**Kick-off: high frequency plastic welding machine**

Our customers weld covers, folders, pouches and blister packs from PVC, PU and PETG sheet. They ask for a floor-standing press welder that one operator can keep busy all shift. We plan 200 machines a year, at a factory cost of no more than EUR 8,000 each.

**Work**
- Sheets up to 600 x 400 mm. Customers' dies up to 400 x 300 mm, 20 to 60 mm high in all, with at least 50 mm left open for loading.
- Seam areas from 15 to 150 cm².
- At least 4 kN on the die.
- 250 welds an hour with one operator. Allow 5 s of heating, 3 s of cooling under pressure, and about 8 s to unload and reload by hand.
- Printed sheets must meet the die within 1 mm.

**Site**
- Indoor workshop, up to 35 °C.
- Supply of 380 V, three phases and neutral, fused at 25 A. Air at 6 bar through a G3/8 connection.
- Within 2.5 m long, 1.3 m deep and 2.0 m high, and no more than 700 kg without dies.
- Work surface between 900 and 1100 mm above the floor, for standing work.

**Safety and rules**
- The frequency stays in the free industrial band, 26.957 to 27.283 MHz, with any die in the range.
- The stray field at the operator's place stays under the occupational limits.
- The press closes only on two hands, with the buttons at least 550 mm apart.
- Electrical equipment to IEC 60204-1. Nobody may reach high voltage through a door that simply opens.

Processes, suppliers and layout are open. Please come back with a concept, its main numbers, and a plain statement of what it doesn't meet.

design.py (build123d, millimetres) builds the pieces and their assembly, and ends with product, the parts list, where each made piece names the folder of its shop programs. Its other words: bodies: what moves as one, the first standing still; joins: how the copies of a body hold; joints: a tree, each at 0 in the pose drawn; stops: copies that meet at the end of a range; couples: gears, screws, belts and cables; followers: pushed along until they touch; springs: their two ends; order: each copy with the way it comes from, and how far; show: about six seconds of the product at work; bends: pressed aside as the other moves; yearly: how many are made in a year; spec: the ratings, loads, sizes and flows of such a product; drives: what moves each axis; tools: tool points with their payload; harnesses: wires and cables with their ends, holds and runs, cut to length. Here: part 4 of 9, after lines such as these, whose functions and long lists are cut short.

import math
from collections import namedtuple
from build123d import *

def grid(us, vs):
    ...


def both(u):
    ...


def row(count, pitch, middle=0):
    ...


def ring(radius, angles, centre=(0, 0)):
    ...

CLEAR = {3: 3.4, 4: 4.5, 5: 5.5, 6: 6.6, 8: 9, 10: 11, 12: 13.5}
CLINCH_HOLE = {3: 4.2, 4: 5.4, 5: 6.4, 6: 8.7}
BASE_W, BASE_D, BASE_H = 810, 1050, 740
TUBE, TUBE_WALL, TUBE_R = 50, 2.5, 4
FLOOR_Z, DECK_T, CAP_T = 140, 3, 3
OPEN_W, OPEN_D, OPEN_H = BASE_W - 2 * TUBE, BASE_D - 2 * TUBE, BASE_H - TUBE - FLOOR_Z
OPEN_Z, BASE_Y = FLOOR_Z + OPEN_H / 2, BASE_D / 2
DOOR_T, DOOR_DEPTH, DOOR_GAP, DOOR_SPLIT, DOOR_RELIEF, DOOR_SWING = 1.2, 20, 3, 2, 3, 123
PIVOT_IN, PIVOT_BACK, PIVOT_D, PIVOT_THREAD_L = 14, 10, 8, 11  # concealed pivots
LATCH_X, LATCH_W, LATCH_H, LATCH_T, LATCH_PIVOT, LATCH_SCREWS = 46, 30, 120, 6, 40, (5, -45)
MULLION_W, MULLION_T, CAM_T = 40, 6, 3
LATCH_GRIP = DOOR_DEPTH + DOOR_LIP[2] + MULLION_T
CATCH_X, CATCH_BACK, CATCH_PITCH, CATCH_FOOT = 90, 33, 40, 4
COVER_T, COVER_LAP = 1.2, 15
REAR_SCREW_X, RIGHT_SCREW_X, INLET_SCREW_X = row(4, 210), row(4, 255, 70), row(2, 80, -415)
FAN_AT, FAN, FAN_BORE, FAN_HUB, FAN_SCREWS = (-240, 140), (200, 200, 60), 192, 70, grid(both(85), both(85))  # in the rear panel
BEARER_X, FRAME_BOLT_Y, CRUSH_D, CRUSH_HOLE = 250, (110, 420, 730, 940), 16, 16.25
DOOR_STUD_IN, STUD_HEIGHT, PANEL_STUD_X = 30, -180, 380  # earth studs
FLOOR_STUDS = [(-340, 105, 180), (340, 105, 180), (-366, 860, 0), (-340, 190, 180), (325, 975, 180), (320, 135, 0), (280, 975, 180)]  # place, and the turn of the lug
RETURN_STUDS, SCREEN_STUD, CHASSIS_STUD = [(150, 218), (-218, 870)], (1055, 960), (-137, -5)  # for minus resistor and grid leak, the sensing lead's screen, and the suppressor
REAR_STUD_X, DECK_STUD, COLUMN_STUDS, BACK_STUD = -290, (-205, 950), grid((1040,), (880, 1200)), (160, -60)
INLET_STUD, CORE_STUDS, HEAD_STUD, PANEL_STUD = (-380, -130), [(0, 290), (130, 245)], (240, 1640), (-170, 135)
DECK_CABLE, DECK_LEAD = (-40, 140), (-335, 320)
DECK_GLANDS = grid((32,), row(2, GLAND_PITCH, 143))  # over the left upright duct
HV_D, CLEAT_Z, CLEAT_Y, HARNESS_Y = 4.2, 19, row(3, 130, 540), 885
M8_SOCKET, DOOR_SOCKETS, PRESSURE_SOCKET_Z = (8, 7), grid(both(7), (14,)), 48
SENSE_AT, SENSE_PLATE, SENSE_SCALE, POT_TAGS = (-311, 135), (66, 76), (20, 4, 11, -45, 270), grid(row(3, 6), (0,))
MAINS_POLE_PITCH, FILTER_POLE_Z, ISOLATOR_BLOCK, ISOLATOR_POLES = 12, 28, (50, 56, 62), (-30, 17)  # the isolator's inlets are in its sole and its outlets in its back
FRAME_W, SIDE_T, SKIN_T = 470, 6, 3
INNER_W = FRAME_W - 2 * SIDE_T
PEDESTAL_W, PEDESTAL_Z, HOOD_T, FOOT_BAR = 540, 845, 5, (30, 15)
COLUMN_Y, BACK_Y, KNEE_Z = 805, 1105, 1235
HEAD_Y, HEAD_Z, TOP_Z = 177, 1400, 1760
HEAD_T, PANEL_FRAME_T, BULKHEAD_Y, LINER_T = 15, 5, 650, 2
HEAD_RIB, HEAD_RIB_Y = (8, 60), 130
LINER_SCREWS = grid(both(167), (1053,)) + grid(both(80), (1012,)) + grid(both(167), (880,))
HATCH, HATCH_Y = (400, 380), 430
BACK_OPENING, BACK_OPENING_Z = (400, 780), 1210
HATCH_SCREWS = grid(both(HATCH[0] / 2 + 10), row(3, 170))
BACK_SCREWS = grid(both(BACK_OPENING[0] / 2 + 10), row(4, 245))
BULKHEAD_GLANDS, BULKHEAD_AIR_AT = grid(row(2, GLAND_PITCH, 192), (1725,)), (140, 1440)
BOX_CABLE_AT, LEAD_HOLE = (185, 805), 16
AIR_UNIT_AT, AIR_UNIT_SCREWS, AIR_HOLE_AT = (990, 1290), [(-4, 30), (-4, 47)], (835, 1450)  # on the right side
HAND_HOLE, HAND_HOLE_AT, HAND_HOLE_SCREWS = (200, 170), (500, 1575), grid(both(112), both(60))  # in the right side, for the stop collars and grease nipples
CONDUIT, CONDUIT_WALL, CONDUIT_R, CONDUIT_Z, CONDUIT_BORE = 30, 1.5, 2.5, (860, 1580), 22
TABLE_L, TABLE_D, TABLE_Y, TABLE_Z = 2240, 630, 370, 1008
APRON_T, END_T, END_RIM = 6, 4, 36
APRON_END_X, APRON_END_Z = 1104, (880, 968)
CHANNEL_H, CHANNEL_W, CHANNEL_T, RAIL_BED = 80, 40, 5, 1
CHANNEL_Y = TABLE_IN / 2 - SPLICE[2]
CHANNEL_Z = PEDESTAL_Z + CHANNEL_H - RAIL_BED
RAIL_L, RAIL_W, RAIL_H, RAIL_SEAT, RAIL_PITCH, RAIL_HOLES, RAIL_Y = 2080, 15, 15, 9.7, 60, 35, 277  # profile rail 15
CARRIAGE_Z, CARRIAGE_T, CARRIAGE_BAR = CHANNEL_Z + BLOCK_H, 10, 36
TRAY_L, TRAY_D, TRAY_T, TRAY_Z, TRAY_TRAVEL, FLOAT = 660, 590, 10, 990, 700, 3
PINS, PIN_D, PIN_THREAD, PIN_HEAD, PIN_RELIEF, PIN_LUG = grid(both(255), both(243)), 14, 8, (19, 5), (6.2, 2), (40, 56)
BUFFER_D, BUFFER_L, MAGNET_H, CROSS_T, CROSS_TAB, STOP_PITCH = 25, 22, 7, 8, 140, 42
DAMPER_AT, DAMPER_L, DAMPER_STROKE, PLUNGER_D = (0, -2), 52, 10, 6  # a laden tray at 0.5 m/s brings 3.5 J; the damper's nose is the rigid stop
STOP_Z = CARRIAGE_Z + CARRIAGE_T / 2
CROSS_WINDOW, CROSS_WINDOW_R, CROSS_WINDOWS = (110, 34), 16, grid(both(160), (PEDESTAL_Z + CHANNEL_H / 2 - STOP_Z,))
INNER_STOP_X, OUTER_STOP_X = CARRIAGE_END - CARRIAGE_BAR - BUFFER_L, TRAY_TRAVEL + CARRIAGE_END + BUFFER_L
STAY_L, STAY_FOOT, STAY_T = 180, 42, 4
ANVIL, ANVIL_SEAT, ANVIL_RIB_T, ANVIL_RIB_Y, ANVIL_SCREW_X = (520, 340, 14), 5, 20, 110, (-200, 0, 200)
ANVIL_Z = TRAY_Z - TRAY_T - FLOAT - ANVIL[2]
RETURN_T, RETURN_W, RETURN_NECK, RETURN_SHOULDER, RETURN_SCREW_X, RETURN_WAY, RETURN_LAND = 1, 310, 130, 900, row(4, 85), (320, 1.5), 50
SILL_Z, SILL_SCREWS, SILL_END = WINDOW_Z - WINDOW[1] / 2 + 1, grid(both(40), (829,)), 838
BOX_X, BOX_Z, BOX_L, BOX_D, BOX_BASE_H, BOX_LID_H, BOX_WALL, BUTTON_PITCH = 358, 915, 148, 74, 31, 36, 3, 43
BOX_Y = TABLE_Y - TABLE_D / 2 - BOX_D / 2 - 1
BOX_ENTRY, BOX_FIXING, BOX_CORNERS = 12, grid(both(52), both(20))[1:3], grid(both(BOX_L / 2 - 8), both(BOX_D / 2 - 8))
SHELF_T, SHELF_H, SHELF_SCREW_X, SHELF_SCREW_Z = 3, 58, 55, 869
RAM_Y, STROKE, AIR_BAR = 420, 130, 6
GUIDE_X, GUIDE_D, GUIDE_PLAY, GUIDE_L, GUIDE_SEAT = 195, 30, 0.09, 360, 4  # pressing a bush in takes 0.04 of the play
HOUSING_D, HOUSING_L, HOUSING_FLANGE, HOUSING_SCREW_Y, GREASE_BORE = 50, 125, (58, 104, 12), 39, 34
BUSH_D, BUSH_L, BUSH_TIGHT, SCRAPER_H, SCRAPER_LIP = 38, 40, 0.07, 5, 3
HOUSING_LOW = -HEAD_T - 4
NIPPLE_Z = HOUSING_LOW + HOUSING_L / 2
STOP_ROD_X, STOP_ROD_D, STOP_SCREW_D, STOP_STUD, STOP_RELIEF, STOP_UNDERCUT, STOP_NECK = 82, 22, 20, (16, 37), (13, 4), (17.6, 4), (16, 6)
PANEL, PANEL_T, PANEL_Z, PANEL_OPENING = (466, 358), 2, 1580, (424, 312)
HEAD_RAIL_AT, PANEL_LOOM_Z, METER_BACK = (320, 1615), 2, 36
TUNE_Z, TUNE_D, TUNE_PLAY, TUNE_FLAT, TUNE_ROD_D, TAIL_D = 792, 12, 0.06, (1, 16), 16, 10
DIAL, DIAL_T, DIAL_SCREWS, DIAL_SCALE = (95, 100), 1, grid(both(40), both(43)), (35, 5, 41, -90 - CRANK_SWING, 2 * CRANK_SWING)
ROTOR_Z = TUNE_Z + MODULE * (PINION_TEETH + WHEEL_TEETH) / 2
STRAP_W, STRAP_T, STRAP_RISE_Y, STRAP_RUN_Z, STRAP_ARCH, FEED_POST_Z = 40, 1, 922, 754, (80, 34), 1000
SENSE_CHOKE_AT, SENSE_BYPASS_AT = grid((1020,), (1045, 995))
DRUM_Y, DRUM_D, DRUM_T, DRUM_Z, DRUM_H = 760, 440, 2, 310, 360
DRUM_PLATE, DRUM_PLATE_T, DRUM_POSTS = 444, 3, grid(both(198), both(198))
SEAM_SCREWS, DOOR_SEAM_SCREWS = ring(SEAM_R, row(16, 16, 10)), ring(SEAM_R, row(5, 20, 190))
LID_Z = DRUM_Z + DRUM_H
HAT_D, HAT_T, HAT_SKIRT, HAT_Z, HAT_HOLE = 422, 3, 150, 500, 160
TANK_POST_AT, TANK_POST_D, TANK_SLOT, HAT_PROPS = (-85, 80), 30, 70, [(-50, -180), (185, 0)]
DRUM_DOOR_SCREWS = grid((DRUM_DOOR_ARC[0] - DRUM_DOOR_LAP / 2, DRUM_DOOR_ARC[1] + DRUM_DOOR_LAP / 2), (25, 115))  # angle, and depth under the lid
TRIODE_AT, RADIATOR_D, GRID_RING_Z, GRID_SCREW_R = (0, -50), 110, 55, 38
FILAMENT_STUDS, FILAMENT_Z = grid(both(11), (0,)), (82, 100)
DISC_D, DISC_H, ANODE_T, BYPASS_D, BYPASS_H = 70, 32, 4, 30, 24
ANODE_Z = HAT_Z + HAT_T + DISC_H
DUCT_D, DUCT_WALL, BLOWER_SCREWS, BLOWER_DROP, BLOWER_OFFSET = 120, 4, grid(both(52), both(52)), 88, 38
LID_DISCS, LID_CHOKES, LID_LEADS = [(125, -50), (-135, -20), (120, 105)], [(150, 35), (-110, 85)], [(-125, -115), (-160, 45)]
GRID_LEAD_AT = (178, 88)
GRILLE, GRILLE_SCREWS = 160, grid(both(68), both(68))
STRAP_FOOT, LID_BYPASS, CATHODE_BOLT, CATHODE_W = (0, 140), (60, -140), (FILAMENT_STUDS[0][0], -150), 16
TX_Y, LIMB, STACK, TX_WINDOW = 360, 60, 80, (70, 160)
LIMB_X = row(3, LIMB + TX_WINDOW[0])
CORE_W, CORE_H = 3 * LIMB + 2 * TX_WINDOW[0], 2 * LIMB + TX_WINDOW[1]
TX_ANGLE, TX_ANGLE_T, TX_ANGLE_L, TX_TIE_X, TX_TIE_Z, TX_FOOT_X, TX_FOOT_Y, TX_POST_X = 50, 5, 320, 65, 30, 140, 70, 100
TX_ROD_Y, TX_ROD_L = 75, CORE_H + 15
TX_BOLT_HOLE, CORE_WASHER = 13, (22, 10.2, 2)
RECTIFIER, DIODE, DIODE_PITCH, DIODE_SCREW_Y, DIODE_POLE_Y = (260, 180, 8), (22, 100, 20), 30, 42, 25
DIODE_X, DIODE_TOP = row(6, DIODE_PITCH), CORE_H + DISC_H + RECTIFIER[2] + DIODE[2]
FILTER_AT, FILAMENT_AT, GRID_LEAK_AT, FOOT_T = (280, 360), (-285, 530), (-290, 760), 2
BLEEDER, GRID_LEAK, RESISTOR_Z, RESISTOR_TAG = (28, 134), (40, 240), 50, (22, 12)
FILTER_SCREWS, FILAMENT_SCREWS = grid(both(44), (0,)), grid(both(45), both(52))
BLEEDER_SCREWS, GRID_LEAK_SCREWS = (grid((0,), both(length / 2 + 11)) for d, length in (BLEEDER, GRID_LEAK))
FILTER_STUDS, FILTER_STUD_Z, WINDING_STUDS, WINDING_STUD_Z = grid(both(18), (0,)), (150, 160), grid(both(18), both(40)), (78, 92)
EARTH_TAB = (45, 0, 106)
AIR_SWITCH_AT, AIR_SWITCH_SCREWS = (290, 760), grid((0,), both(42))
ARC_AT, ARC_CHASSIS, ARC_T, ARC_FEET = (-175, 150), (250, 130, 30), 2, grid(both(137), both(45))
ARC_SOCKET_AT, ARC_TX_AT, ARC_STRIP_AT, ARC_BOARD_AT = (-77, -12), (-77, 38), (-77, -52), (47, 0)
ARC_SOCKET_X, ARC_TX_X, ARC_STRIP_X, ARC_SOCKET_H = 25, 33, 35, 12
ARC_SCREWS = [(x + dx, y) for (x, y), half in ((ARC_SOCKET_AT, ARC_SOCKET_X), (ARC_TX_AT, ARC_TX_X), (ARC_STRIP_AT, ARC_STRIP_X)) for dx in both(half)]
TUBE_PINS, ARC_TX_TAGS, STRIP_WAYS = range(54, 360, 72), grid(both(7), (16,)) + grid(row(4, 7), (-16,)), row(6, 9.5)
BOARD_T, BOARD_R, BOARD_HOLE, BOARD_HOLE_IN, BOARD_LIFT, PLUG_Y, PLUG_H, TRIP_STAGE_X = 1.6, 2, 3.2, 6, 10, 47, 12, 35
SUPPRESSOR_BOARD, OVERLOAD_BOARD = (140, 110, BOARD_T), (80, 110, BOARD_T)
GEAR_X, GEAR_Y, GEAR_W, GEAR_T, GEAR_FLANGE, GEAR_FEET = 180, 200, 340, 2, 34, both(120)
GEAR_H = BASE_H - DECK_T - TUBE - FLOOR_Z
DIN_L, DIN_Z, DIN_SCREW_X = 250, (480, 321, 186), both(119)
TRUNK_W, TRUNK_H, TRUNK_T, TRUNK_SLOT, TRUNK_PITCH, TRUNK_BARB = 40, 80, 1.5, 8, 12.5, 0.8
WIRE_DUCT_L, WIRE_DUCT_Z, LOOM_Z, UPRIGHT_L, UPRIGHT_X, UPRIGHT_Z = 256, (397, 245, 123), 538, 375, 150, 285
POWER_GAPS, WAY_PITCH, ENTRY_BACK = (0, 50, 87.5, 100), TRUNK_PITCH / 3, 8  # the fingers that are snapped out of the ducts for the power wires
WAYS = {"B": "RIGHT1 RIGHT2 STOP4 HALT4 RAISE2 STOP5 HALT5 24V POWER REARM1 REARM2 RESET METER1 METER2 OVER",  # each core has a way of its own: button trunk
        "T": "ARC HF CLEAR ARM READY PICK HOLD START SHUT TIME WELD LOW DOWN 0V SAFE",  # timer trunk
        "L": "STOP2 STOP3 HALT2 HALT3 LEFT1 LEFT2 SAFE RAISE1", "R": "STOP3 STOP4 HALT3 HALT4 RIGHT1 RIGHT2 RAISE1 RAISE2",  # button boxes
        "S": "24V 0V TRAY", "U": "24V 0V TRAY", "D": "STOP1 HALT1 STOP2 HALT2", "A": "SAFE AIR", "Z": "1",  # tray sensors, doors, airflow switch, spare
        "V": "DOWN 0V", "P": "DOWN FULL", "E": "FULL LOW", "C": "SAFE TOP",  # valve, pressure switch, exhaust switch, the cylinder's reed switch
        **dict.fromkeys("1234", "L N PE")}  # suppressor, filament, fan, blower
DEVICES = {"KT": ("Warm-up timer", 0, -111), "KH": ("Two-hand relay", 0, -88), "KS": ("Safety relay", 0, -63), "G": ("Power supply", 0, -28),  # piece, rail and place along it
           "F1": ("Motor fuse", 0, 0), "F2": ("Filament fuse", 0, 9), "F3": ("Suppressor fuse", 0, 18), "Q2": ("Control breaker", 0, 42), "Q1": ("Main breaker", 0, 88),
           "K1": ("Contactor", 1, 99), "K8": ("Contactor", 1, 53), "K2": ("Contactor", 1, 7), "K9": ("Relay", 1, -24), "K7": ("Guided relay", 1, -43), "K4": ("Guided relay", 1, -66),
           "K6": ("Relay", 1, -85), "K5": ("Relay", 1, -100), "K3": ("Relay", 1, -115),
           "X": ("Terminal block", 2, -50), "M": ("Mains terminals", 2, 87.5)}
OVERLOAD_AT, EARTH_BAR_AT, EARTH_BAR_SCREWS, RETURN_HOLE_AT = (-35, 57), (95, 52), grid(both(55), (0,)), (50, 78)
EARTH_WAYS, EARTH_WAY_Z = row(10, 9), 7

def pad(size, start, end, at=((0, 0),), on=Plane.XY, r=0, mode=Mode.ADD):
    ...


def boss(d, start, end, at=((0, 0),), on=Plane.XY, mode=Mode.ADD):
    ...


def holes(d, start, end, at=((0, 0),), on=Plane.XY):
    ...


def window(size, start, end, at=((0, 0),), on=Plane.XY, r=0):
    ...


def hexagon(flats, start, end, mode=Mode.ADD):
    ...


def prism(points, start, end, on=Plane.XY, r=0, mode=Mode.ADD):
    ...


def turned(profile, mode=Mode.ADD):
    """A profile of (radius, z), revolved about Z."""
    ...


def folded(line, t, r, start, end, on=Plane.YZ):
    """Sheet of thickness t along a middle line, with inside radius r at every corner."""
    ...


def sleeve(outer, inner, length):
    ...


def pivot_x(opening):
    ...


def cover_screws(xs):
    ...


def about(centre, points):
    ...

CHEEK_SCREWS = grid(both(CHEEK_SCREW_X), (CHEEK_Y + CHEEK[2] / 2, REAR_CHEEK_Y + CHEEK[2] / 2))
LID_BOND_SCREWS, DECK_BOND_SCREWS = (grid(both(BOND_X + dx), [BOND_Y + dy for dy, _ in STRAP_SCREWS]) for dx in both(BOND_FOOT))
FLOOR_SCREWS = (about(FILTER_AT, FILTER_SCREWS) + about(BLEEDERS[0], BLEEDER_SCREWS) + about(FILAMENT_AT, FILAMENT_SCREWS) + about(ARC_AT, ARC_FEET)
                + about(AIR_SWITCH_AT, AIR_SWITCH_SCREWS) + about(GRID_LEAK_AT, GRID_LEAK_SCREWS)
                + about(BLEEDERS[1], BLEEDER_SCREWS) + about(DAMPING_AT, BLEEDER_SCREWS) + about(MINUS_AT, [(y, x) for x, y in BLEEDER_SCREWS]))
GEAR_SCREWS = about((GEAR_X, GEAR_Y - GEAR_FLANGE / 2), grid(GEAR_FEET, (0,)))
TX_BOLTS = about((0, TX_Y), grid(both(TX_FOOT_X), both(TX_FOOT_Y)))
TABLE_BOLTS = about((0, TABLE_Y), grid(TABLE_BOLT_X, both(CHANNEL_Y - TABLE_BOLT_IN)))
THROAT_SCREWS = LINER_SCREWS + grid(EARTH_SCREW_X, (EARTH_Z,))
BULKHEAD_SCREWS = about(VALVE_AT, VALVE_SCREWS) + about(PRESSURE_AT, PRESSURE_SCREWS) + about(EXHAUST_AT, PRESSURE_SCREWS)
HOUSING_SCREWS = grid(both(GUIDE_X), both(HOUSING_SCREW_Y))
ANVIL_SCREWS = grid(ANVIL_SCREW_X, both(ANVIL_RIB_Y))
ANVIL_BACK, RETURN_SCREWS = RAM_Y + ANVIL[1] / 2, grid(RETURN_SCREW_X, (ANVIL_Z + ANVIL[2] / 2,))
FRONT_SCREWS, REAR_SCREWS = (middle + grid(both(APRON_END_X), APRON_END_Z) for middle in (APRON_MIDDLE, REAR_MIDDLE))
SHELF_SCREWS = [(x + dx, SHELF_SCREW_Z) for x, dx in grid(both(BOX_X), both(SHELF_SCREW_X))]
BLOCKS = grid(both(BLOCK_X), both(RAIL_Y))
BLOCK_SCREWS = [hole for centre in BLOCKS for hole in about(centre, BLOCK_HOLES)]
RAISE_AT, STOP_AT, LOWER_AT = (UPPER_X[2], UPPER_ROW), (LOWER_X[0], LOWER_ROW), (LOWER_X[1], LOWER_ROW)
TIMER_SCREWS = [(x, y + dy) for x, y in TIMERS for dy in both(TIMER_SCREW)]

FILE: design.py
def make_core_washer():
    return sleeve(*CORE_WASHER)


def make_tie_rod():
    with BuildPart() as p:
        boss(8, 0, TX_ROD_L)
        chamfer(p.edges().filter_by(GeomType.CIRCLE), 0.4)
    return p.part


TX_POSTS, DIODE_SCREWS = grid(both(TX_POST_X), both(TX_FOOT_Y)), grid(DIODE_X, both(DIODE_SCREW_Y))


def make_rectifier_board():
    with BuildPart() as p:
        pad(RECTIFIER, 0, RECTIFIER[2], r=6)
        holes(CLEAR[6], 0, RECTIFIER[2], TX_POSTS)
        holes(4, 0, RECTIFIER[2], DIODE_SCREWS)
    return p.part


def feet(size, d, at):
    """The mounting plate of a bought part."""
    pad(size, 0, FOOT_T, r=3)
    holes(d, 0, FOOT_T, at)


def make_diode():
    with BuildPart() as p:
        feet((12, DIODE[1]), CLEAR[4], grid((0,), both(DIODE_SCREW_Y)))
        pad((DIODE[0], 70), 0, DIODE[2], r=2)
        holes(4, DIODE[2] - 8, DIODE[2], grid((0,), both(DIODE_POLE_Y)))
    return p.part


def make_rectifier_bus():
    """Joins the three cathodes, or the three anodes."""
    with BuildPart() as p:
        pad((2 * DIODE_PITCH + 12, 12), 0, STRAP_T, r=5)
        holes(CLEAR[4], 0, STRAP_T, grid(row(3, DIODE_PITCH), (0,)))
    return p.part


def make_filter_capacitor():
    with BuildPart() as p:
        feet((104, 40), CLEAR[5], FILTER_SCREWS)
        pad((70, 56), 0, 120, r=10)
        boss(18, 120, FILTER_STUD_Z[0], FILTER_STUDS)
        boss(5, *FILTER_STUD_Z, FILTER_STUDS)
    return p.part


def power_resistor(d, length, screws):
    """A wound ceramic tube along Y, between two brackets, with a tag near each end."""
    inset, high = RESISTOR_TAG
    with BuildPart() as p:
        feet((d - 2, length + 38), CLEAR[5], screws)
        pad((d - 8, 2), 0, RESISTOR_Z + 5, grid((0,), both(length / 2 + 1)))
        boss(d, *both(length / 2), [(0, RESISTOR_Z)], Plane.XZ)
        boss(d + 2, *both(4), [(0, RESISTOR_Z)], Plane.XZ.offset(length / 2 - inset))
        boss(d + 2, *both(4), [(0, RESISTOR_Z)], Plane.XZ.offset(inset - length / 2))
        pad((1, 8), RESISTOR_Z, RESISTOR_Z + d / 2 + high, grid((0,), both(length / 2 - inset)))
    return p.part


def make_bleeder():
    return power_resistor(*BLEEDER, BLEEDER_SCREWS)


def make_grid_leak():
    """Biases the grid to -350 V at full load; without load it takes 100 W at -450 V, so it stands outside the drum, behind the louvres."""
    return power_resistor(*GRID_LEAK, GRID_LEAK_SCREWS)


def make_airflow_switch():
    with BuildPart() as p:
        feet((24, 100), CLEAR[5], AIR_SWITCH_SCREWS)
        boss(66, 0, 30)
        pad((44, 36), 30, 50, r=4)
        boss(6, -46, -30, [(0, 15)], Plane.YZ)
    return p.part


def make_filament_transformer():
    with BuildPart() as p:
        feet((114, 120), CLEAR[5], FILAMENT_SCREWS)
        pad((114, 60), 0, 98)
        pad((74, 100), 22, WINDING_STUD_Z[0], r=14)
        boss(6, *WINDING_STUD_Z, WINDING_STUDS)
        pad((6.3, 0.8), 98, EARTH_TAB[2], [EARTH_TAB[:2]])
    return p.part


def make_terminal_boot():
    """Stretched 3% onto a mains stud, and covers its nut; the lead leaves by the tip."""
    with BuildPart() as p:
        turned([(6, 0), (8, 0), (8, 9), (4, 20), (1.5, 20), (1.5, 15), (2.9, 15), (2.9, 7), (6, 7)])
    return p.part


# Arc suppressor and switchgear
def board_holes(size):
    """At the corners, and between them on a long board."""
    x, y = (side / 2 - BOARD_HOLE_IN for side in size[:2])
    return grid((-x, 0, x) if x > y else both(x), both(y))


def make_suppressor_chassis():
    x, m, top = (ARC_CHASSIS[0] - ARC_T) / 2, ARC_T / 2, ARC_CHASSIS[2]
    with BuildPart() as p:
        folded([(-x - 23, m), (-x, m), (-x, top - m), (x, top - m), (x, m), (x + 23, m)], ARC_T, ARC_T, *both(ARC_CHASSIS[1] / 2), Plane.XZ)
        holes(CLEAR[5], 0, ARC_T, ARC_FEET)
        holes(CLINCH_HOLE[3], top - ARC_T, top, ARC_SCREWS + about(ARC_BOARD_AT, board_holes(SUPPRESSOR_BOARD)))
    return p.part


def make_suppressor_socket():
    with BuildPart() as p:
        feet((2 * ARC_SOCKET_X + 10, 18), CLEAR[3], grid(both(ARC_SOCKET_X), (0,)))
        boss(38, 0, ARC_SOCKET_H)
        boss(6, 9, 10, ring(21, TUBE_PINS))
        holes(3, 2, ARC_SOCKET_H, ring(9.5, TUBE_PINS))
    return p.part


def make_suppressor_tube():
    with BuildPart() as p:
        turned([(0, 0), (17, 0), (17, 24), (24, 58), (24, 68), (18, 84), (18, 102), (12, 110), (5, 112), (5, 124), (0, 124)])
        boss(3, -9, 0, ring(9.5, TUBE_PINS))
    return p.part


def make_top_cap():
    """Pushed onto the tetrode's anode cap; its lead leaves along +y."""
    with BuildPart() as p:
        turned([(5, -11), (9, -11), (9, 4), (7, 6), (0, 6), (0, 0), (5, 0)])
    return p.part


def make_suppressor_transformer():
    with BuildPart() as p:
        feet((2 * ARC_TX_X + 10, 22), CLEAR[3], grid(both(ARC_TX_X), (0,)))
        pad((54, 22), 0, 47)
        pad((34, 42), 11, 38, r=6)
        pad((3, 0.6), 38, 44, ARC_TX_TAGS)
    return p.part


def make_terminal_strip():
    with BuildPart() as p:
        feet((2 * ARC_STRIP_X + 10, 20), CLEAR[3], grid(both(ARC_STRIP_X), (0,)))
        pad((60, 20), 0, 16)
        window((7.5, 20), 9, 16, grid(STRIP_WAYS, (0,)))
        boss(6, 9, 12, grid(STRIP_WAYS, both(5)))
    return p.part


def bare_board(size):
    with BuildPart() as p:
        pad(size, 0, BOARD_T, r=BOARD_R)
        holes(BOARD_HOLE, 0, BOARD_T, board_holes(size))
    return p.part


def make_suppressor_board():
    """Lays 12 V on the die. An arc draws them down: the tetrode then puts the triode's grid on -700 V, and the weld relay drops."""
    return bare_board(SUPPRESSOR_BOARD)


def make_overload_board():
    """Carries the anode current's return through a shunt and the meter, and drops the weld relay above 0.55 to 2 A, as set."""
    return bare_board(OVERLOAD_BOARD)


def make_board_spacer():
    with BuildPart() as p:
        hexagon(5.5, 0, BOARD_LIFT)
        boss(3, -5, 0)
        holes(3, 3, BOARD_LIFT)
    return p.part


DIN_SCREWS = grid(DIN_SCREW_X, DIN_Z)
WIRE_DUCT_SCREWS = grid(DIN_SCREW_X, WIRE_DUCT_Z) + about((0, UPRIGHT_Z), grid(both(UPRIGHT_X), DIN_SCREW_X))
SWITCHGEAR_SCREWS = DIN_SCREWS + WIRE_DUCT_SCREWS + about(EARTH_BAR_AT, EARTH_BAR_SCREWS)


def make_gear_plate():
    """Its face is z = 0; the flanges bolt to the floor and to a deck bearer."""
    m = GEAR_T / 2
    with BuildPart() as p:
        folded([(m, GEAR_FLANGE), (m, -m), (GEAR_H - m, -m), (GEAR_H - m, GEAR_FLANGE)], GEAR_T, GEAR_T, *both(GEAR_W / 2))
        holes(CLEAR[6], -GEAR_T, 0, grid(GEAR_FEET, (GEAR_FLANGE / 2,)), Plane.XZ)
        holes(CLEAR[6], -GEAR_H, GEAR_T - GEAR_H, [(BEARER_X - GEAR_X, GEAR_FLANGE / 2)], Plane.XZ)
        holes(CLINCH_HOLE[4], -GEAR_T, 0, SWITCHGEAR_SCREWS)
        holes(CLINCH_HOLE[3], -GEAR_T, 0, about(OVERLOAD_AT, [(y, x) for x, y in board_holes(OVERLOAD_BOARD)]))
        holes(BOX_ENTRY, -GEAR_T, 0, [RETURN_HOLE_AT])
    return p.part


def make_din_rail():
    with BuildPart() as p:
        half = [(13.5, 0), (13.5, 6.5), (17.5, 6.5), (17.5, 7.5), (12.5, 7.5), (12.5, 1)]  # EN 60715, 35 x 7.5
        prism(half + [(-y, z) for y, z in reversed(half)], *both(DIN_L / 2), Plane.YZ)
        holes(CLEAR[4], 0, 1, grid(DIN_SCREW_X, (0,)))
    return p.part


def trunk_slots(length):
    return row(int(length / TRUNK_PITCH), TRUNK_PITCH)


def make_wire_duct(length, gaps, reach):
    """Along X; the fingers are snapped out within reach of each gap, where another duct branches off or thick wires pass."""
    y, top, slots = TRUNK_W / 2, TRUNK_H, trunk_slots(length)
    snapped = [x for x in row(len(slots) - 1, TRUNK_PITCH) if any(abs(x - gap) < reach for gap in gaps)]
    with BuildPart() as p:
        half = [(y, 0), (y, top - 3), (y + TRUNK_BARB, top - 3), (y + TRUNK_BARB, top - 1.5), (y, top), (y - TRUNK_T, top), (y - TRUNK_T, TRUNK_T)]
        prism(half + [(-u, z) for u, z in reversed(half)], *both(length / 2), Plane.YZ)
        window((TRUNK_SLOT, 2 * TRUNK_W), 12, top, grid(slots + snapped, (0,)))
        holes(CLEAR[4], 0, TRUNK_T, grid(DIN_SCREW_X, (0,)))
    return p.part


def make_duct_lid(length):
    y, t = TRUNK_W / 2 + TRUNK_BARB, 1
    with BuildPart() as p:
        half = [(y + t, t), (y + t, -6), (y, -6), (y - TRUNK_BARB, -4.5), (y - TRUNK_BARB, -3), (y, -3), (y, 0)]
        prism(half + [(-u, z) for u, z in reversed(half)], *both(length / 2), Plane.YZ)
    return p.part


def poles(width, marks):
    """The place of each terminal across a device."""
    marks = marks.split()
    return dict(zip(marks, row(len(marks), width / len(marks))))


def rail_seat(width):
    window((width, 31), 4, 6.5)
    window((width, 35), 6.5, 7.5)


def clamps(xs, pitch, y, depth):
    """A row of screw terminals: each wire enters the face at y, under its screw."""
    d, side = min(4.4, round(0.8 * pitch, 1)), math.copysign(1, y)
    holes(d, depth + 3, depth + ENTRY_BACK, grid(xs, (y - 6 * side,)))
    holes(d, -y, 4 * side - y, grid(xs, (depth,)), Plane.XZ)


def entry_depth(deep):
    return 0.7 * deep - ENTRY_BACK


def make_rail_device(width, high, deep, upper, lower):
    """Switchgear that hooks over a 35 rail, with a row of terminals above and below."""
    shoulder = entry_depth(deep) + ENTRY_BACK
    with BuildPart() as p:
        pad((width, high), 4.5, shoulder)
        pad((width, min(45, high - 22)), shoulder, deep)
        rail_seat(width)
        for marks, y in zip((lower, upper), both(high / 2)):
            clamps(poles(width, marks).values(), width / len(marks.split()), y, entry_depth(deep))
    return p.part


def deck_ways(cables):
    """Each way of a deck: its cable, its mark and its place."""
    ways = [(cable, mark) for cable in cables for mark in WAYS[cable].split()]
    return [(*way, x) for way, x in zip(ways, row(len(ways), WAY_PITCH))]


def make_terminals(tag, *decks):
    """Feed-through terminals on a 35 rail, in one deck or two."""
    xs = [x for cable, mark, x in deck_ways(decks[0][2])]
    width, top = len(xs) * WAY_PITCH, decks[-1][1] + ENTRY_BACK
    with BuildPart() as p:
        for high, depth, cables in decks:
            pad((width, high), 4.5, depth + ENTRY_BACK)
        pad((width, 16), top, top + 8)
        rail_seat(width)
        for high, depth, cables in decks:
            for y in both(high / 2):
                clamps(xs, WAY_PITCH, y, depth)
    return p.part


def make_earth_bar():
    with BuildPart() as p:
        feet((124, 12), CLEAR[4], EARTH_BAR_SCREWS)
        pad((96, 10), 0, 12)
        holes(5.2, -5, 5, grid(EARTH_WAYS, (EARTH_WAY_Z,)), Plane.XZ)
    return p.part


def make_isolator():
    with BuildPart() as p:
        pad((64, 64), 0, 8, r=5)
        boss(22, -16, 0)
        holes(8.1, -12, 8)
        holes(14.2, -12, -8.9)
    return p.part


def make_isolator_block():
    (wide, high, deep), xs = ISOLATOR_BLOCK, row(4, MAINS_POLE_PITCH)
    with BuildPart() as p:
        pad((wide, high), -deep, -COVER_T, r=3)
        holes(22, -20, 0)
        holes(6, high / 2 - 8, high / 2, grid(xs, ISOLATOR_POLES[:1]), Plane.XZ)
        holes(6, -deep, 8 - deep, grid(xs, ISOLATOR_POLES[1:]))
    return p.part


def make_isolator_handle():
    with BuildPart() as p:
        turned([(0, -12), (7, -12), (7, -9), (4, -9), (4, 8.1), (24, 8.1), (24, 14), (0, 14)])
        pad((12, 52), 14, 32, r=4)
        holes(7, -6, 6, [(16, 23)], Plane.YZ)  # padlock
    return p.part


# Where every copy stands
UP, DOWN, FRONT = Rot(), Rot(Y=180), Plane.XZ.location
BACK, LEFT, RIGHT = (Rot(Z=angle) * FRONT for angle in (180, -90, 90))
HALF_TURNS = (Rot(), Rot(Z=180))


def at(x, y, z, facing=UP):
    return Pos(x, y, z) * facing


def on(frames, points=((0, 0),), z=0, facing=UP):
    return [frame * at(u, v, z, facing) for frame in (frames if isinstance(frames, list) else [frames]) for u, v in points]


FRONT_FACE, LEFT_FACE = at(0, 0, OPEN_Z, FRONT), at(-BASE_W / 2, BASE_Y, OPEN_Z, LEFT)
REAR_FACE, RIGHT_FACE = at(0, BASE_D, OPEN_Z, BACK), at(BASE_W / 2, BASE_Y, OPEN_Z, RIGHT)
DOORWAYS = [(FRONT_FACE, OPEN_W), (LEFT_FACE, OPEN_D)]
LATCHES = on([FRONT_FACE, LEFT_FACE], [(LATCH_X, 0)])
PRESS, PANEL_FACE = at(0, RAM_Y, 0), at(0, HEAD_Y - PANEL_T, PANEL_Z, FRONT)
THROAT, DIAL_FACE, BACK_FACE = at(0, COLUMN_Y, 0, FRONT), at(0, 0, TUNE_Z, FRONT), at(0, BACK_Y + COVER_T, BACK_OPENING_Z, BACK)
CRANK_AXIS, TUNER, TUNER_FACE = at(0, 0, TUNE_Z, BACK), at(0, 0, ROTOR_Z, BACK), at(0, 0, ROTOR_Z, FRONT)
RIGHT_SIDE, BULKHEAD = at(FRAME_W / 2, 0, 0, RIGHT), at(0, BULKHEAD_Y, 0, FRONT)
HEAD_RAIL = at(INNER_W / 2, *HEAD_RAIL_AT, LEFT * Rot(Z=90))
TABLE_SIDES = [at(0, TABLE_Y, 0, turn) for turn in HALF_TURNS]
APRONS = [side * at(0, -TABLE_D / 2, 0, FRONT) for side in TABLE_SIDES]
TRAYS = on(TABLE_SIDES, [(TRAY_TRAVEL, 0)])  # right, left
INNER_STOPS, OUTER_STOPS = on(TABLE_SIDES, [(INNER_STOP_X, 0)], STOP_Z, RIGHT), on(TABLE_SIDES, [(OUTER_STOP_X, 0)], STOP_Z, LEFT)
BUFFERS = on(INNER_STOPS + OUTER_STOPS, [DAMPER_AT])
BOXES = [at(x, BOX_Y, BOX_Z, turn) for x, turn in zip(both(BOX_X), HALF_TURNS)]
BOX_TOPS = on(BOXES, z=BOX_BASE_H + BOX_LID_H)
GREEN_BUTTONS = on(BOX_TOPS) + on(PANEL_FACE, [LOWER_AT])
RED_BUTTONS = on(BOX_TOPS, [(-BUTTON_PITCH, 0)]) + on(PANEL_FACE, [RAISE_AT])
STOP_BUTTONS = on(BOX_TOPS, [(BUTTON_PITCH, 0)]) + on(PANEL_FACE, [STOP_AT])
HOUSINGS = [PRESS * turn * Pos(-GUIDE_X, 0, HEAD_Z + HEAD_T) for turn in HALF_TURNS]
HOUSING_MOUTHS = [housing * at(0, 0, z, facing) for housing in HOUSINGS for z, facing in ((HOUSING_LOW, DOWN), (HOUSING_LOW + HOUSING_L, UP))]
STOP_RODS = on(PRESS, grid(both(STOP_ROD_X), (0,)))
DRUM, TX, GEAR = at(0, DRUM_Y, 0), at(0, TX_Y, FLOOR_Z), at(GEAR_X, GEAR_Y, FLOOR_Z, FRONT)
TRIODE, ARC_TOP = DRUM * at(*TRIODE_AT, 0), at(*ARC_AT, FLOOR_Z + ARC_CHASSIS[2])
BOARDS = on(ARC_TOP, [ARC_BOARD_AT]) + on(GEAR, [OVERLOAD_AT], facing=Rot(Z=-90))
WIRE_DUCTS, UPRIGHTS = on(GEAR, grid((0,), WIRE_DUCT_Z)), on(GEAR, grid(both(UPRIGHT_X), (UPRIGHT_Z,)), facing=Rot(Z=90))
BOARD_SPACERS = on(BOARDS[0], board_holes(SUPPRESSOR_BOARD)) + on(BOARDS[1], board_holes(OVERLOAD_BOARD))
TX_RODS, TX_STRIP = on(TX, grid(both(TX_TIE_X), both(TX_ROD_Y))), TX * FRONT * Pos(0, CORE_H - TX_TIE_Z, STACK / 2 + TX_ANGLE_T)
COILS = on(TX, grid(LIMB_X, (0,)), CORE_H / 2)
CORE_HEADS, CORE_TAILS = (on(TX * side, grid(both(TX_TIE_X), (TX_TIE_Z, CORE_H - TX_TIE_Z)), STACK / 2 + TX_ANGLE_T) for side in (FRONT, BACK))
BLOWER_AXIS = (0, DRUM_Y + TRIODE_AT[1] + BLOWER_OFFSET, DRUM_Z - DRUM_PLATE_T - BLOWER_DROP)
BLOWER_WALL = TRIODE * at(42, 0, DRUM_Z - DRUM_PLATE_T, RIGHT)
LEGS = about((0, BASE_Y), grid(both((BASE_W - TUBE) / 2), both((BASE_D - TUBE) / 2)))
TANK_POST_ENDS = on(DRUM, [TANK_POST_AT], DRUM_Z - DRUM_PLATE_T, DOWN) + on(DRUM, [TANK_POST_AT], HAT_Z + HAT_T)
LID_TOP = LID_Z + DRUM_PLATE_T
CHOKES, BYPASSES = (on(DRUM, hung, LID_Z, DOWN) + on(RIGHT_SIDE, [sensing], -SIDE_T, DOWN) for hung, sensing in ((LID_CHOKES, SENSE_CHOKE_AT), ([LID_BYPASS], SENSE_BYPASS_AT)))
CATHODE_STUD, HEATER_STUD = on(TRIODE, FILAMENT_STUDS, ANODE_Z + ANODE_T + FILAMENT_Z[0])
WINDING_ENDS = on(UP, about(FILAMENT_AT, WINDING_STUDS), FLOOR_Z + WINDING_STUD_Z[0], Rot(Z=180))
FILAMENT_LUGS = [CATHODE_STUD * at(0, 0, STRAP_T, Rot(Z=90)), HEATER_STUD * Rot(Z=180), *WINDING_ENDS[::2]]
CONDUIT_FOOT = at((INNER_W - CONDUIT) / 2, HARNESS_Y, 0)
CLEATS = on(UP, grid(LID_LEADS[1][:1], CLEAT_Y), BASE_H - DECK_T, DOWN)
TRUNK_GLANDS = on(UP, DECK_GLANDS, BASE_H) + on(BULKHEAD, BULKHEAD_GLANDS, -SKIN_T, DOWN)
AIR_ELBOWS = on(RIGHT_SIDE, [AIR_HOLE_AT], facing=Rot(Z=-90)) + on(BULKHEAD, [BULKHEAD_AIR_AT], facing=Rot(Z=180))
RETURN_POINTS = on(UP, RETURN_STUDS, FLOOR_Z) + on(RIGHT_SIDE, [SCREEN_STUD], -SIDE_T, DOWN)
CHASSIS_EARTH = on(UP, about(ARC_AT, [CHASSIS_STUD]), FLOOR_Z + ARC_T)
FACES = {"Right frame side-1": (RIGHT_SIDE, -SIDE_T, DOWN), "Throat plate-1": (BULKHEAD, 0, UP), "Control panel-1": (PANEL_FACE, -PANEL_T, DOWN),  # what a tie mount is stuck on
         "Gear plate-1": (GEAR, -GEAR_T, DOWN), "Drum lid-1": (DRUM, LID_TOP, UP), "Rectifier board-1": (TX, CORE_H + DISC_H + RECTIFIER[2], UP),
         "Deck bearer-1": (UP, BASE_H - DECK_T - TUBE, DOWN), "Right rail-1": (UP, FLOOR_Z, UP), "Leg-4": (at(0, BASE_D - TUBE, 0, FRONT), 0, UP)}
MOUNTS = {"trunk": ("Right frame side-1", [(y, 790, 90) for y in row(3, 220, 540)]),  # for each cable: the seat, and each mount's place on it and the cable's turn
          "sense": ("Right frame side-1", [(y, 756, 90) for y in row(4, 220, 630)]),
          "column": ("Right frame side-1", [(HARNESS_Y, CONDUIT_Z[1] + 40, 0)]),
          "head trunk": ("Right frame side-1", [(500, BULKHEAD_GLANDS[0][1], 90)]),
          "head": ("Right frame side-1", [(y, 1680, 90) for y in (560, 450)]),
          "loop": ("Right frame side-1", [(268, 1505, 0)]),
          "bulkhead": ("Throat plate-1", [(160, 1670, 90)]),
          "panel": ("Control panel-1", [(x, PANEL_LOOM_Z, 90) for x in (-156, -26, 26, 156)] + [(62, -70, 0)]),
          "box": ("Pedestal hood-1", [(x, BOX_CABLE_AT[0], 90) for x in (-95, 130, 20)], (UP, PEDESTAL_Z - HOOD_T, DOWN)),
          "table": ("Pedestal hood-1", [(x, 470, 90) for x in (130, -20, -190)], (UP, PEDESTAL_Z, UP)),
          "tunnel": ("Deck-1", [(x, 230, 90) for x in (130, 10)], (UP, BASE_H, UP)),
          "deck": ("Deck-1", [(-100, 230, 90), (-110, 190, 90), (-30, 255, 0)], (UP, BASE_H - DECK_T, DOWN)),
          "bearer": ("Deck bearer-1", [(-BEARER_X, 290, 90), (-BEARER_X, 145, 90)]),
          "door": ("Deck bearer-1", [(-BEARER_X, y, 0) for y in (200, 350)]),
          "motors": ("Right rail-1", [(392, y, 0) for y in (270, 440, 610, 780, 920)]),
          "fan": ("Leg-4", [(380, 290, 0)]),
          "airflow": ("Right rail-1", [(366, y, 0) for y in (270, 490, 700)]),
          "feed": ("Gear plate-1", [(x, 266, 90) for x in (120, -100)]),
          "riser": ("Gear plate-1", [(-160, 490, 0)], (GEAR, 0, UP)),
          "minus": ("Gear plate-1", [(-30, 200, 0)]),
          "signals": ("Gear plate-1", [(-158, z, 0) for z in (450, 210)]),
          "rectifier": ("Rectifier board-1", [(45, -76, 90), (116, 66, 0)]),
          "lid": ("Drum lid-1", [(178, -30, 0), (90, -175, 90), (-120, -175, 90), (-222, -228, 0)])}


def mounted(seat, spots, face=None):
    frame, z, facing = face or FACES[seat]
    return [frame * at(u, v, z, facing * Rot(Z=turn)) for u, v, turn in spots]


def clipped(piece):
    return on(GEAR, [(x, DIN_Z[rail]) for name, rail, x in DEVICES.values() if name == piece])


def rails(face):
    return [face * turn * Pos(0, -(OPEN_H + TUBE) / 2, -TUBE / 2) for turn in HALF_TURNS]


def on_rail(turn, x, back):
    """Upright on the lower rail of each doorway, or hanging from the upper one; x gives the place from the opening's width."""
    return [face * turn * at(u, -OPEN_H / 2, -back, Rot(-90, 0, 180)) for face, opening in DOORWAYS for u in both(x(opening))]


CATCHES, DOOR_SWITCHES = (on_rail(turn, lambda opening: CATCH_X, CATCH_BACK) for turn in HALF_TURNS)
LOWER_PIVOTS, UPPER_PIVOTS = (on_rail(turn, pivot_x, PIVOT_BACK) for turn in HALF_TURNS)
GEAR_HEAD = at(BEARER_X, GEAR_Y - GEAR_FLANGE / 2, FLOOR_Z + GEAR_H, DOWN)
FRAME_BOLTS, TX_FEET = on(UP, grid(both(BEARER_X), FRAME_BOLT_Y), BASE_H - DECK_T - TUBE), on(UP, TX_BOLTS, FLOOR_Z - DECK_T - TUBE)
EARTH_POINTS = ([face * at(x, STUD_HEIGHT, -DOOR_T, Rot(X=180)) for face, opening in DOORWAYS for x in both(pivot_x(opening) - DOOR_STUD_IN)]
                + on(RIGHT_FACE, [(PANEL_STUD_X, STUD_HEIGHT)], facing=Rot(X=180)) + [at(x, y, FLOOR_Z, Rot(Z=turn)) for x, y, turn in FLOOR_STUDS]
                + on(UP, [DECK_STUD], BASE_H) + [at(-INNER_W / 2, y, z, RIGHT * Rot(Z=180)) for y, z in COLUMN_STUDS]
                + on(REAR_FACE, [(REAR_STUD_X, STUD_HEIGHT)], facing=Rot(X=180)) + on(BACK_FACE, [BACK_STUD], -COVER_T, Rot(X=180))
                + on(RIGHT_FACE, [INLET_STUD], facing=Rot(X=180)) + [at(*CORE_STUDS[0], FLOOR_Z + TX_ANGLE_T, Rot(Z=180)), at(*CORE_STUDS[1], FLOOR_Z, Rot(Z=90)), at(-INNER_W / 2, *HEAD_STUD, RIGHT * Rot(Z=180))])
PANEL_EARTH = on(PANEL_FACE, [PANEL_STUD], -PANEL_T, Rot(X=180))
PANEL_SEATS = on(REAR_FACE, cover_screws(REAR_SCREW_X)) + on(RIGHT_FACE, cover_screws(RIGHT_SCREW_X + INLET_SCREW_X))
DRUM_DOOR_SEATS = [DRUM * Rot(Z=angle) * at(DRUM_D / 2, 0, LID_Z - drop, RIGHT) for angle, drop in DRUM_DOOR_SCREWS]

CLINCHED = [("Floor-1", 5, on(UP, FLOOR_SCREWS, FLOOR_Z - DECK_T, DOWN)),  # sheet, thread and the places of its clinch nuts
            ("Floor-1", 6, on(UP, GEAR_SCREWS, FLOOR_Z - DECK_T, DOWN)),
            ("Deck-1", 5, on(UP, CHEEK_SCREWS + DECK_BOND_SCREWS, BASE_H - DECK_T, DOWN)),
            ("Column liner-1", 5, on(UP, SILL_SCREWS, SILL_Z - RETURN_T, DOWN)),
            ("Throat plate-1", 5, on(THROAT, THROAT_SCREWS, -LINER_T - SKIN_T, DOWN)),
            ("Throat plate-1", 4, on(BULKHEAD, BULKHEAD_SCREWS, -SKIN_T, DOWN)),
            ("Roof-1", 5, on(at(0, HATCH_Y, TOP_Z), HATCH_SCREWS, -SKIN_T, DOWN)),
            ("Back plate-1", 5, on(BACK_FACE, BACK_SCREWS, -COVER_T - SKIN_T, DOWN)),
            ("Control panel-1", 3, on(PANEL_FACE, TIMER_SCREWS, -PANEL_T, DOWN)),
            ("Drum-1", 5, on(DRUM_DOOR_SEATS, z=-DRUM_T - 0.03, facing=DOWN)),
            ("Drum lid-1", 5, on(UP, LID_BOND_SCREWS, LID_Z, DOWN)),
            ("Drum lid-1", 4, on(TRIODE, GRILLE_SCREWS, LID_Z, DOWN) + on(DRUM, DOOR_SEAM_SCREWS, LID_TOP)),
            ("Drum flange-1", 4, on(DRUM, SEAM_SCREWS, LID_Z - DRUM_PLATE_T, DOWN)),
            ("Drum floor-1", 5, on(TRIODE, BLOWER_SCREWS, DRUM_Z)),
            ("Suppressor chassis-1", 3, on(on(ARC_TOP, ARC_SCREWS) + BOARD_SPACERS[:6], z=-ARC_T, facing=DOWN)),
            ("Gear plate-1", 4, on(GEAR, SWITCHGEAR_SCREWS, -GEAR_T, DOWN)),
            ("Gear plate-1", 3, on(BOARD_SPACERS[6:], z=-GEAR_T, facing=DOWN))]


def clinched(size):
    return [place for sheet, d, places in CLINCHED if d == size for place in places]


PLACES = {
    "Foot plate": on(UP, LEGS),
    "Leg": on(UP, LEGS, BASE_H / 2, Rot(Y=90)),
    "Leg cap": on(UP, LEGS, BASE_H - CAP_T),
    "Front rail": rails(FRONT_FACE),
    "Left rail": rails(LEFT_FACE),
    "Rear rail": rails(REAR_FACE),
    "Right rail": on(RIGHT_FACE, cover_screws((0,)), -TUBE / 2),
    "Floor bearer": on(UP, [(0, TX_Y + y) for y in both(TX_FOOT_Y)], FLOOR_Z - DECK_T - TUBE / 2),
    "Deck bearer": on(UP, grid(both(BEARER_X), (BASE_Y,)), BASE_H - DECK_T - TUBE / 2, Rot(Z=90)),
    "Crush tube": TX_FEET + FRAME_BOLTS,
    "Floor": on(UP, z=FLOOR_Z),
    "Deck": on(UP, z=BASE_H),
    "Mullion": on([FRONT_FACE, LEFT_FACE], z=MULLION_T - LATCH_GRIP),
    "Front door": [FRONT_FACE],
    "Front latch door": [FRONT_FACE],
    "Side door": [LEFT_FACE],
    "Side latch door": [LEFT_FACE],
    "Door lip": on([FRONT_FACE, LEFT_FACE], z=-DOOR_DEPTH),
    "Rivet nut": LOWER_PIVOTS + UPPER_PIVOTS + [GEAR_HEAD],
    "Catch rivet nut": on(CATCHES + DOOR_SWITCHES, grid(both(CATCH_PITCH / 2), (0,))),
    "Panel rivet nut": PANEL_SEATS,
    "Table rivet nut": on(UP, TABLE_BOLTS, PEDESTAL_Z),
    "Clinch nut M3": clinched(3),
    "Clinch nut M4": clinched(4),
    "Clinch nut M5": clinched(5),
    "Clinch nut M6": clinched(6),
    "Door pivot": LOWER_PIVOTS + UPPER_PIVOTS,
    "Door washer": LOWER_PIVOTS,
    "Latch case": LATCHES,
    "Latch handle": on(LATCHES, [(0, LATCH_PIVOT)]),
    "Latch cam": on(LATCHES, [(0, LATCH_PIVOT)], -LATCH_GRIP),
    "Cam screw": on(LATCHES, [(0, LATCH_PIVOT)], -LATCH_GRIP - CAM_T, DOWN),
    "Latch screw": on(LATCHES, grid((0,), LATCH_SCREWS), -DOOR_T, DOWN),
    "Door catch": CATCHES,
    "Door switch": DOOR_SWITCHES,
    "End plug": on(DOOR_SWITCHES[3], [(DOOR_SOCKETS[0][0], -10 - M8_SOCKET[1])], DOOR_SOCKETS[0][1], FRONT),
    "Catch screw": on(CATCHES + DOOR_SWITCHES, grid(both(CATCH_PITCH / 2), (0,)), CATCH_FOOT),
    "Rear panel": on(REAR_FACE, z=COVER_T),
    "Right panel": on(RIGHT_FACE, z=COVER_T),
    "Inlet plate": on(RIGHT_FACE, z=COVER_T),
    "Cabinet fan": on(REAR_FACE, [FAN_AT]),
    "Fan wheel": on(REAR_FACE, [FAN_AT]),
    "Fan screw": on(REAR_FACE, about(FAN_AT, FAN_SCREWS), COVER_T),
    "Hatch": [at(0, HATCH_Y, TOP_Z)],
    "Back cover": [BACK_FACE],
    "Hand hole cover": on(RIGHT_SIDE, [HAND_HOLE_AT]),
    "Cover screw": on(at(0, HATCH_Y, TOP_Z), HATCH_SCREWS, COVER_T) + on(BACK_FACE, BACK_SCREWS) + on(RIGHT_SIDE, about(HAND_HOLE_AT, HAND_HOLE_SCREWS), COVER_T),
    "Cabinet screw": on(PANEL_SEATS, z=COVER_T),
    "Earth stud": EARTH_POINTS,
    "Panel stud": PANEL_EARTH,
    "Stud nut": on(EARTH_POINTS + PANEL_EARTH, z=1),
    "Return stud": RETURN_POINTS,
    "Chassis stud": CHASSIS_EARTH,
    "Return nut": on(RETURN_POINTS + CHASSIS_EARTH, z=1),
    "Sensitivity plate": on(UP, [SENSE_AT], BASE_H),
    "Sensitivity pot": on(UP, [SENSE_AT], BASE_H - DECK_T),
    "Pot nut": on(UP, [SENSE_AT], BASE_H + DIAL_T),
    "Harness grommet": on(UP, [DECK_CABLE], BASE_H),
    "Lid grommet": on(DRUM, LID_LEADS, LID_TOP),
    "Grid grommet": on(DRUM, [GRID_LEAD_AT], LID_TOP),
    "Lead grommet": on(UP, [DECK_LEAD], BASE_H),
    "Tie mount": [place for mounts in MOUNTS.values() for place in mounted(*mounts)],
    "Cleat stud": CLEATS,
    "Lead cleat": CLEATS,

    "Left frame side": [at(-FRAME_W / 2, 0, 0)],
    "Right frame side": [at(INNER_W / 2, 0, 0)],
    "Harness conduit": [CONDUIT_FOOT],
    "Conduit bush": on(CONDUIT_FOOT, z=CONDUIT_Z[0], facing=DOWN) + on(CONDUIT_FOOT, z=CONDUIT_Z[1]),
    "Trunk gland": TRUNK_GLANDS,
    "Wall nut": on(TRUNK_GLANDS + AIR_ELBOWS[1:], z=-SKIN_T, facing=DOWN) + on(AIR_ELBOWS[0], z=-SIDE_T, facing=DOWN),
    "Pedestal hood": on(UP, z=BASE_H),
    "Pedestal front": [DIAL_FACE],
    "Foot bar": on(UP, grid(both(BEARER_X), (0,)), BASE_H),
    "Hood end": [at(x, BASE_D - HOOD_T / 2, BASE_H + FOOT_BAR[1], facing) for x, facing in zip(both(FRAME_W / 2), (BACK, FRONT))],
    "Throat plate": [UP],
    "Head plate": on(PRESS, z=HEAD_Z),
    "Head rib": on(PRESS, grid((0,), both(HEAD_RIB_Y)), HEAD_Z + HEAD_T),
    "Panel frame": on(PANEL_FACE, z=-PANEL_T),
    "Roof": [at(0, HATCH_Y, TOP_Z)],
    "Back plate": [UP],
    "Anvil rib": on(PRESS, grid((0,), both(ANVIL_RIB_Y)), PEDESTAL_Z),
    "Frame bolt": on(FRAME_BOLTS, facing=DOWN),
    "Side grommet": [at(-FRAME_W / 2, *BOX_CABLE_AT, LEFT), *on(RIGHT_SIDE, [BOX_CABLE_AT])],
    "Throat liner": [UP],
    "Liner screw": on(THROAT, LINER_SCREWS),
    "Anvil": on(PRESS, z=ANVIL_Z),
    "Anvil screw": on(PRESS, ANVIL_SCREWS, ANVIL_Z + ANVIL_SEAT),
    "Return sheet": [UP],
    "Return screw": [at(x, ANVIL_BACK + RETURN_T, z, BACK) for x, z in RETURN_SCREWS],
    "Column liner": [UP],
    "Sill screw": on(UP, SILL_SCREWS, SILL_Z + RETURN_T),

    "Table channel": on(TABLE_SIDES, [(0, -CHANNEL_Y)], PEDESTAL_Z),
    "Cross plate": INNER_STOPS + OUTER_STOPS,
    "Window grommet": on(INNER_STOPS[1], CROSS_WINDOWS[:1]),
    "Table end": on(TABLE_SIDES, [(TABLE_L / 2, 0)], PEDESTAL_Z),
    "Corner lug": on(APRONS, grid(both(APRON_END_X), (sum(APRON_END_Z) / 2,)), -APRON_T),
    "Front bracket": on(APRONS[0], [(0, PEDESTAL_Z)], -APRON_T),
    "Rear bracket": on(APRONS[1], [(0, PEDESTAL_Z)], -APRON_T),
    "Table stay": [at(x, TABLE_Y + CHANNEL_Y - STAY_L / 2, BASE_H, turn) for x, turn in zip(both(BASE_W / 2), HALF_TURNS)],
    "Table bolt": on(UP, TABLE_BOLTS, PEDESTAL_Z + CHANNEL_T),
    "Front apron": on(APRONS[0], [(0, PEDESTAL_Z)]),
    "Rear apron": on(APRONS[1], [(0, PEDESTAL_Z)]),
    "Apron screw": on(APRONS[0], FRONT_SCREWS) + on(APRONS[1], REAR_SCREWS),
    "Guide rail": on(TABLE_SIDES, [(0, -RAIL_Y)], CHANNEL_Z),
    "Rail screw": on(TABLE_SIDES, grid(row(RAIL_HOLES, RAIL_PITCH), (-RAIL_Y,)), CHANNEL_Z + RAIL_SEAT),
    "Runner block": on(TRAYS, BLOCKS, CHANNEL_Z),
    "Carriage": on(TRAYS, z=CARRIAGE_Z),
    "Pin bush": on(TRAYS, PINS, CARRIAGE_Z),
    "Carriage bumper": on(TRAYS, [(-TRAY_L / 2, -RAIL_Y)], STOP_Z, LEFT),
    "Block screw": on(TRAYS, BLOCK_SCREWS, CARRIAGE_Z + CARRIAGE_T),
    "Tray spring": on(TRAYS, PINS, CARRIAGE_Z + CARRIAGE_T),
    "Tray": on(UP, grid((TRAY_TRAVEL, -TRAY_TRAVEL), (TABLE_Y,)), TRAY_Z - TRAY_T),
    "Tray pin": on(TRAYS, PINS, TRAY_Z - TRAY_T),
    "Buffer sheet": on(PRESS, grid((TRAY_TRAVEL, -TRAY_TRAVEL), (0,)), TRAY_Z),
    "Tray buffer": BUFFERS,
    "Buffer plunger": on(BUFFERS[:2], z=BUFFER_L + DAMPER_STROKE) + on(BUFFERS[2:], z=BUFFER_L),
    "Buffer nut": BUFFERS + on(BUFFERS, z=-CROSS_T, facing=DOWN),
    "Magnet mount": on(INNER_STOPS + OUTER_STOPS, [(-STOP_PITCH, 0)]),
    "Tray magnet": on(INNER_STOPS + OUTER_STOPS, [(-STOP_PITCH, 0)], BUFFER_L - MAGNET_H),
    "Tray sensor": on(INNER_STOPS, [(STOP_PITCH, 0)]),
    "Sensor nut": on(INNER_STOPS, [(STOP_PITCH, 0)]) + on(INNER_STOPS, [(STOP_PITCH, 0)], -CROSS_T, DOWN),
    "Button shelf": on(UP, grid(both(BOX_X), (TABLE_Y - TABLE_D / 2,)), BOX_Z),
    "Shelf screw": on(APRONS[0], SHELF_SCREWS, SHELF_T),
    "Button box": BOXES,
    "Box grommet": on(BOXES, [(BOX_L / 2, 0)], BOX_BASE_H / 2, RIGHT),
    "Cable tie": on(BOXES, [(BOX_L / 2 - BOX_WALL - 2, 0)], BOX_BASE_H / 2, LEFT),
    "Box screw": on(BOXES, BOX_FIXING, BOX_WALL),
    "Box nut": on(BOXES, BOX_FIXING, -SHELF_T, DOWN),
    "Button box lid": on(BOXES, z=BOX_BASE_H),
    "Box lid screw": on(BOX_TOPS, BOX_CORNERS, -6),
    "Pedestal gland": [at(x, *BOX_CABLE_AT, facing) for x, facing in zip(both(PEDESTAL_W / 2), (LEFT, RIGHT))],

    "Bush housing": HOUSINGS,
    "Guide bush": on(HOUSING_MOUTHS, z=-SCRAPER_H - BUSH_L),
    "Rod scraper": on(HOUSING_MOUTHS, z=-SCRAPER_H),
    "Grease nipple": on(HOUSINGS, [(HOUSING_D / 2, 0)], NIPPLE_Z, RIGHT),
    "Housing screw": on(PRESS, HOUSING_SCREWS, HEAD_Z + HEAD_T + HOUSING_FLANGE[2]),
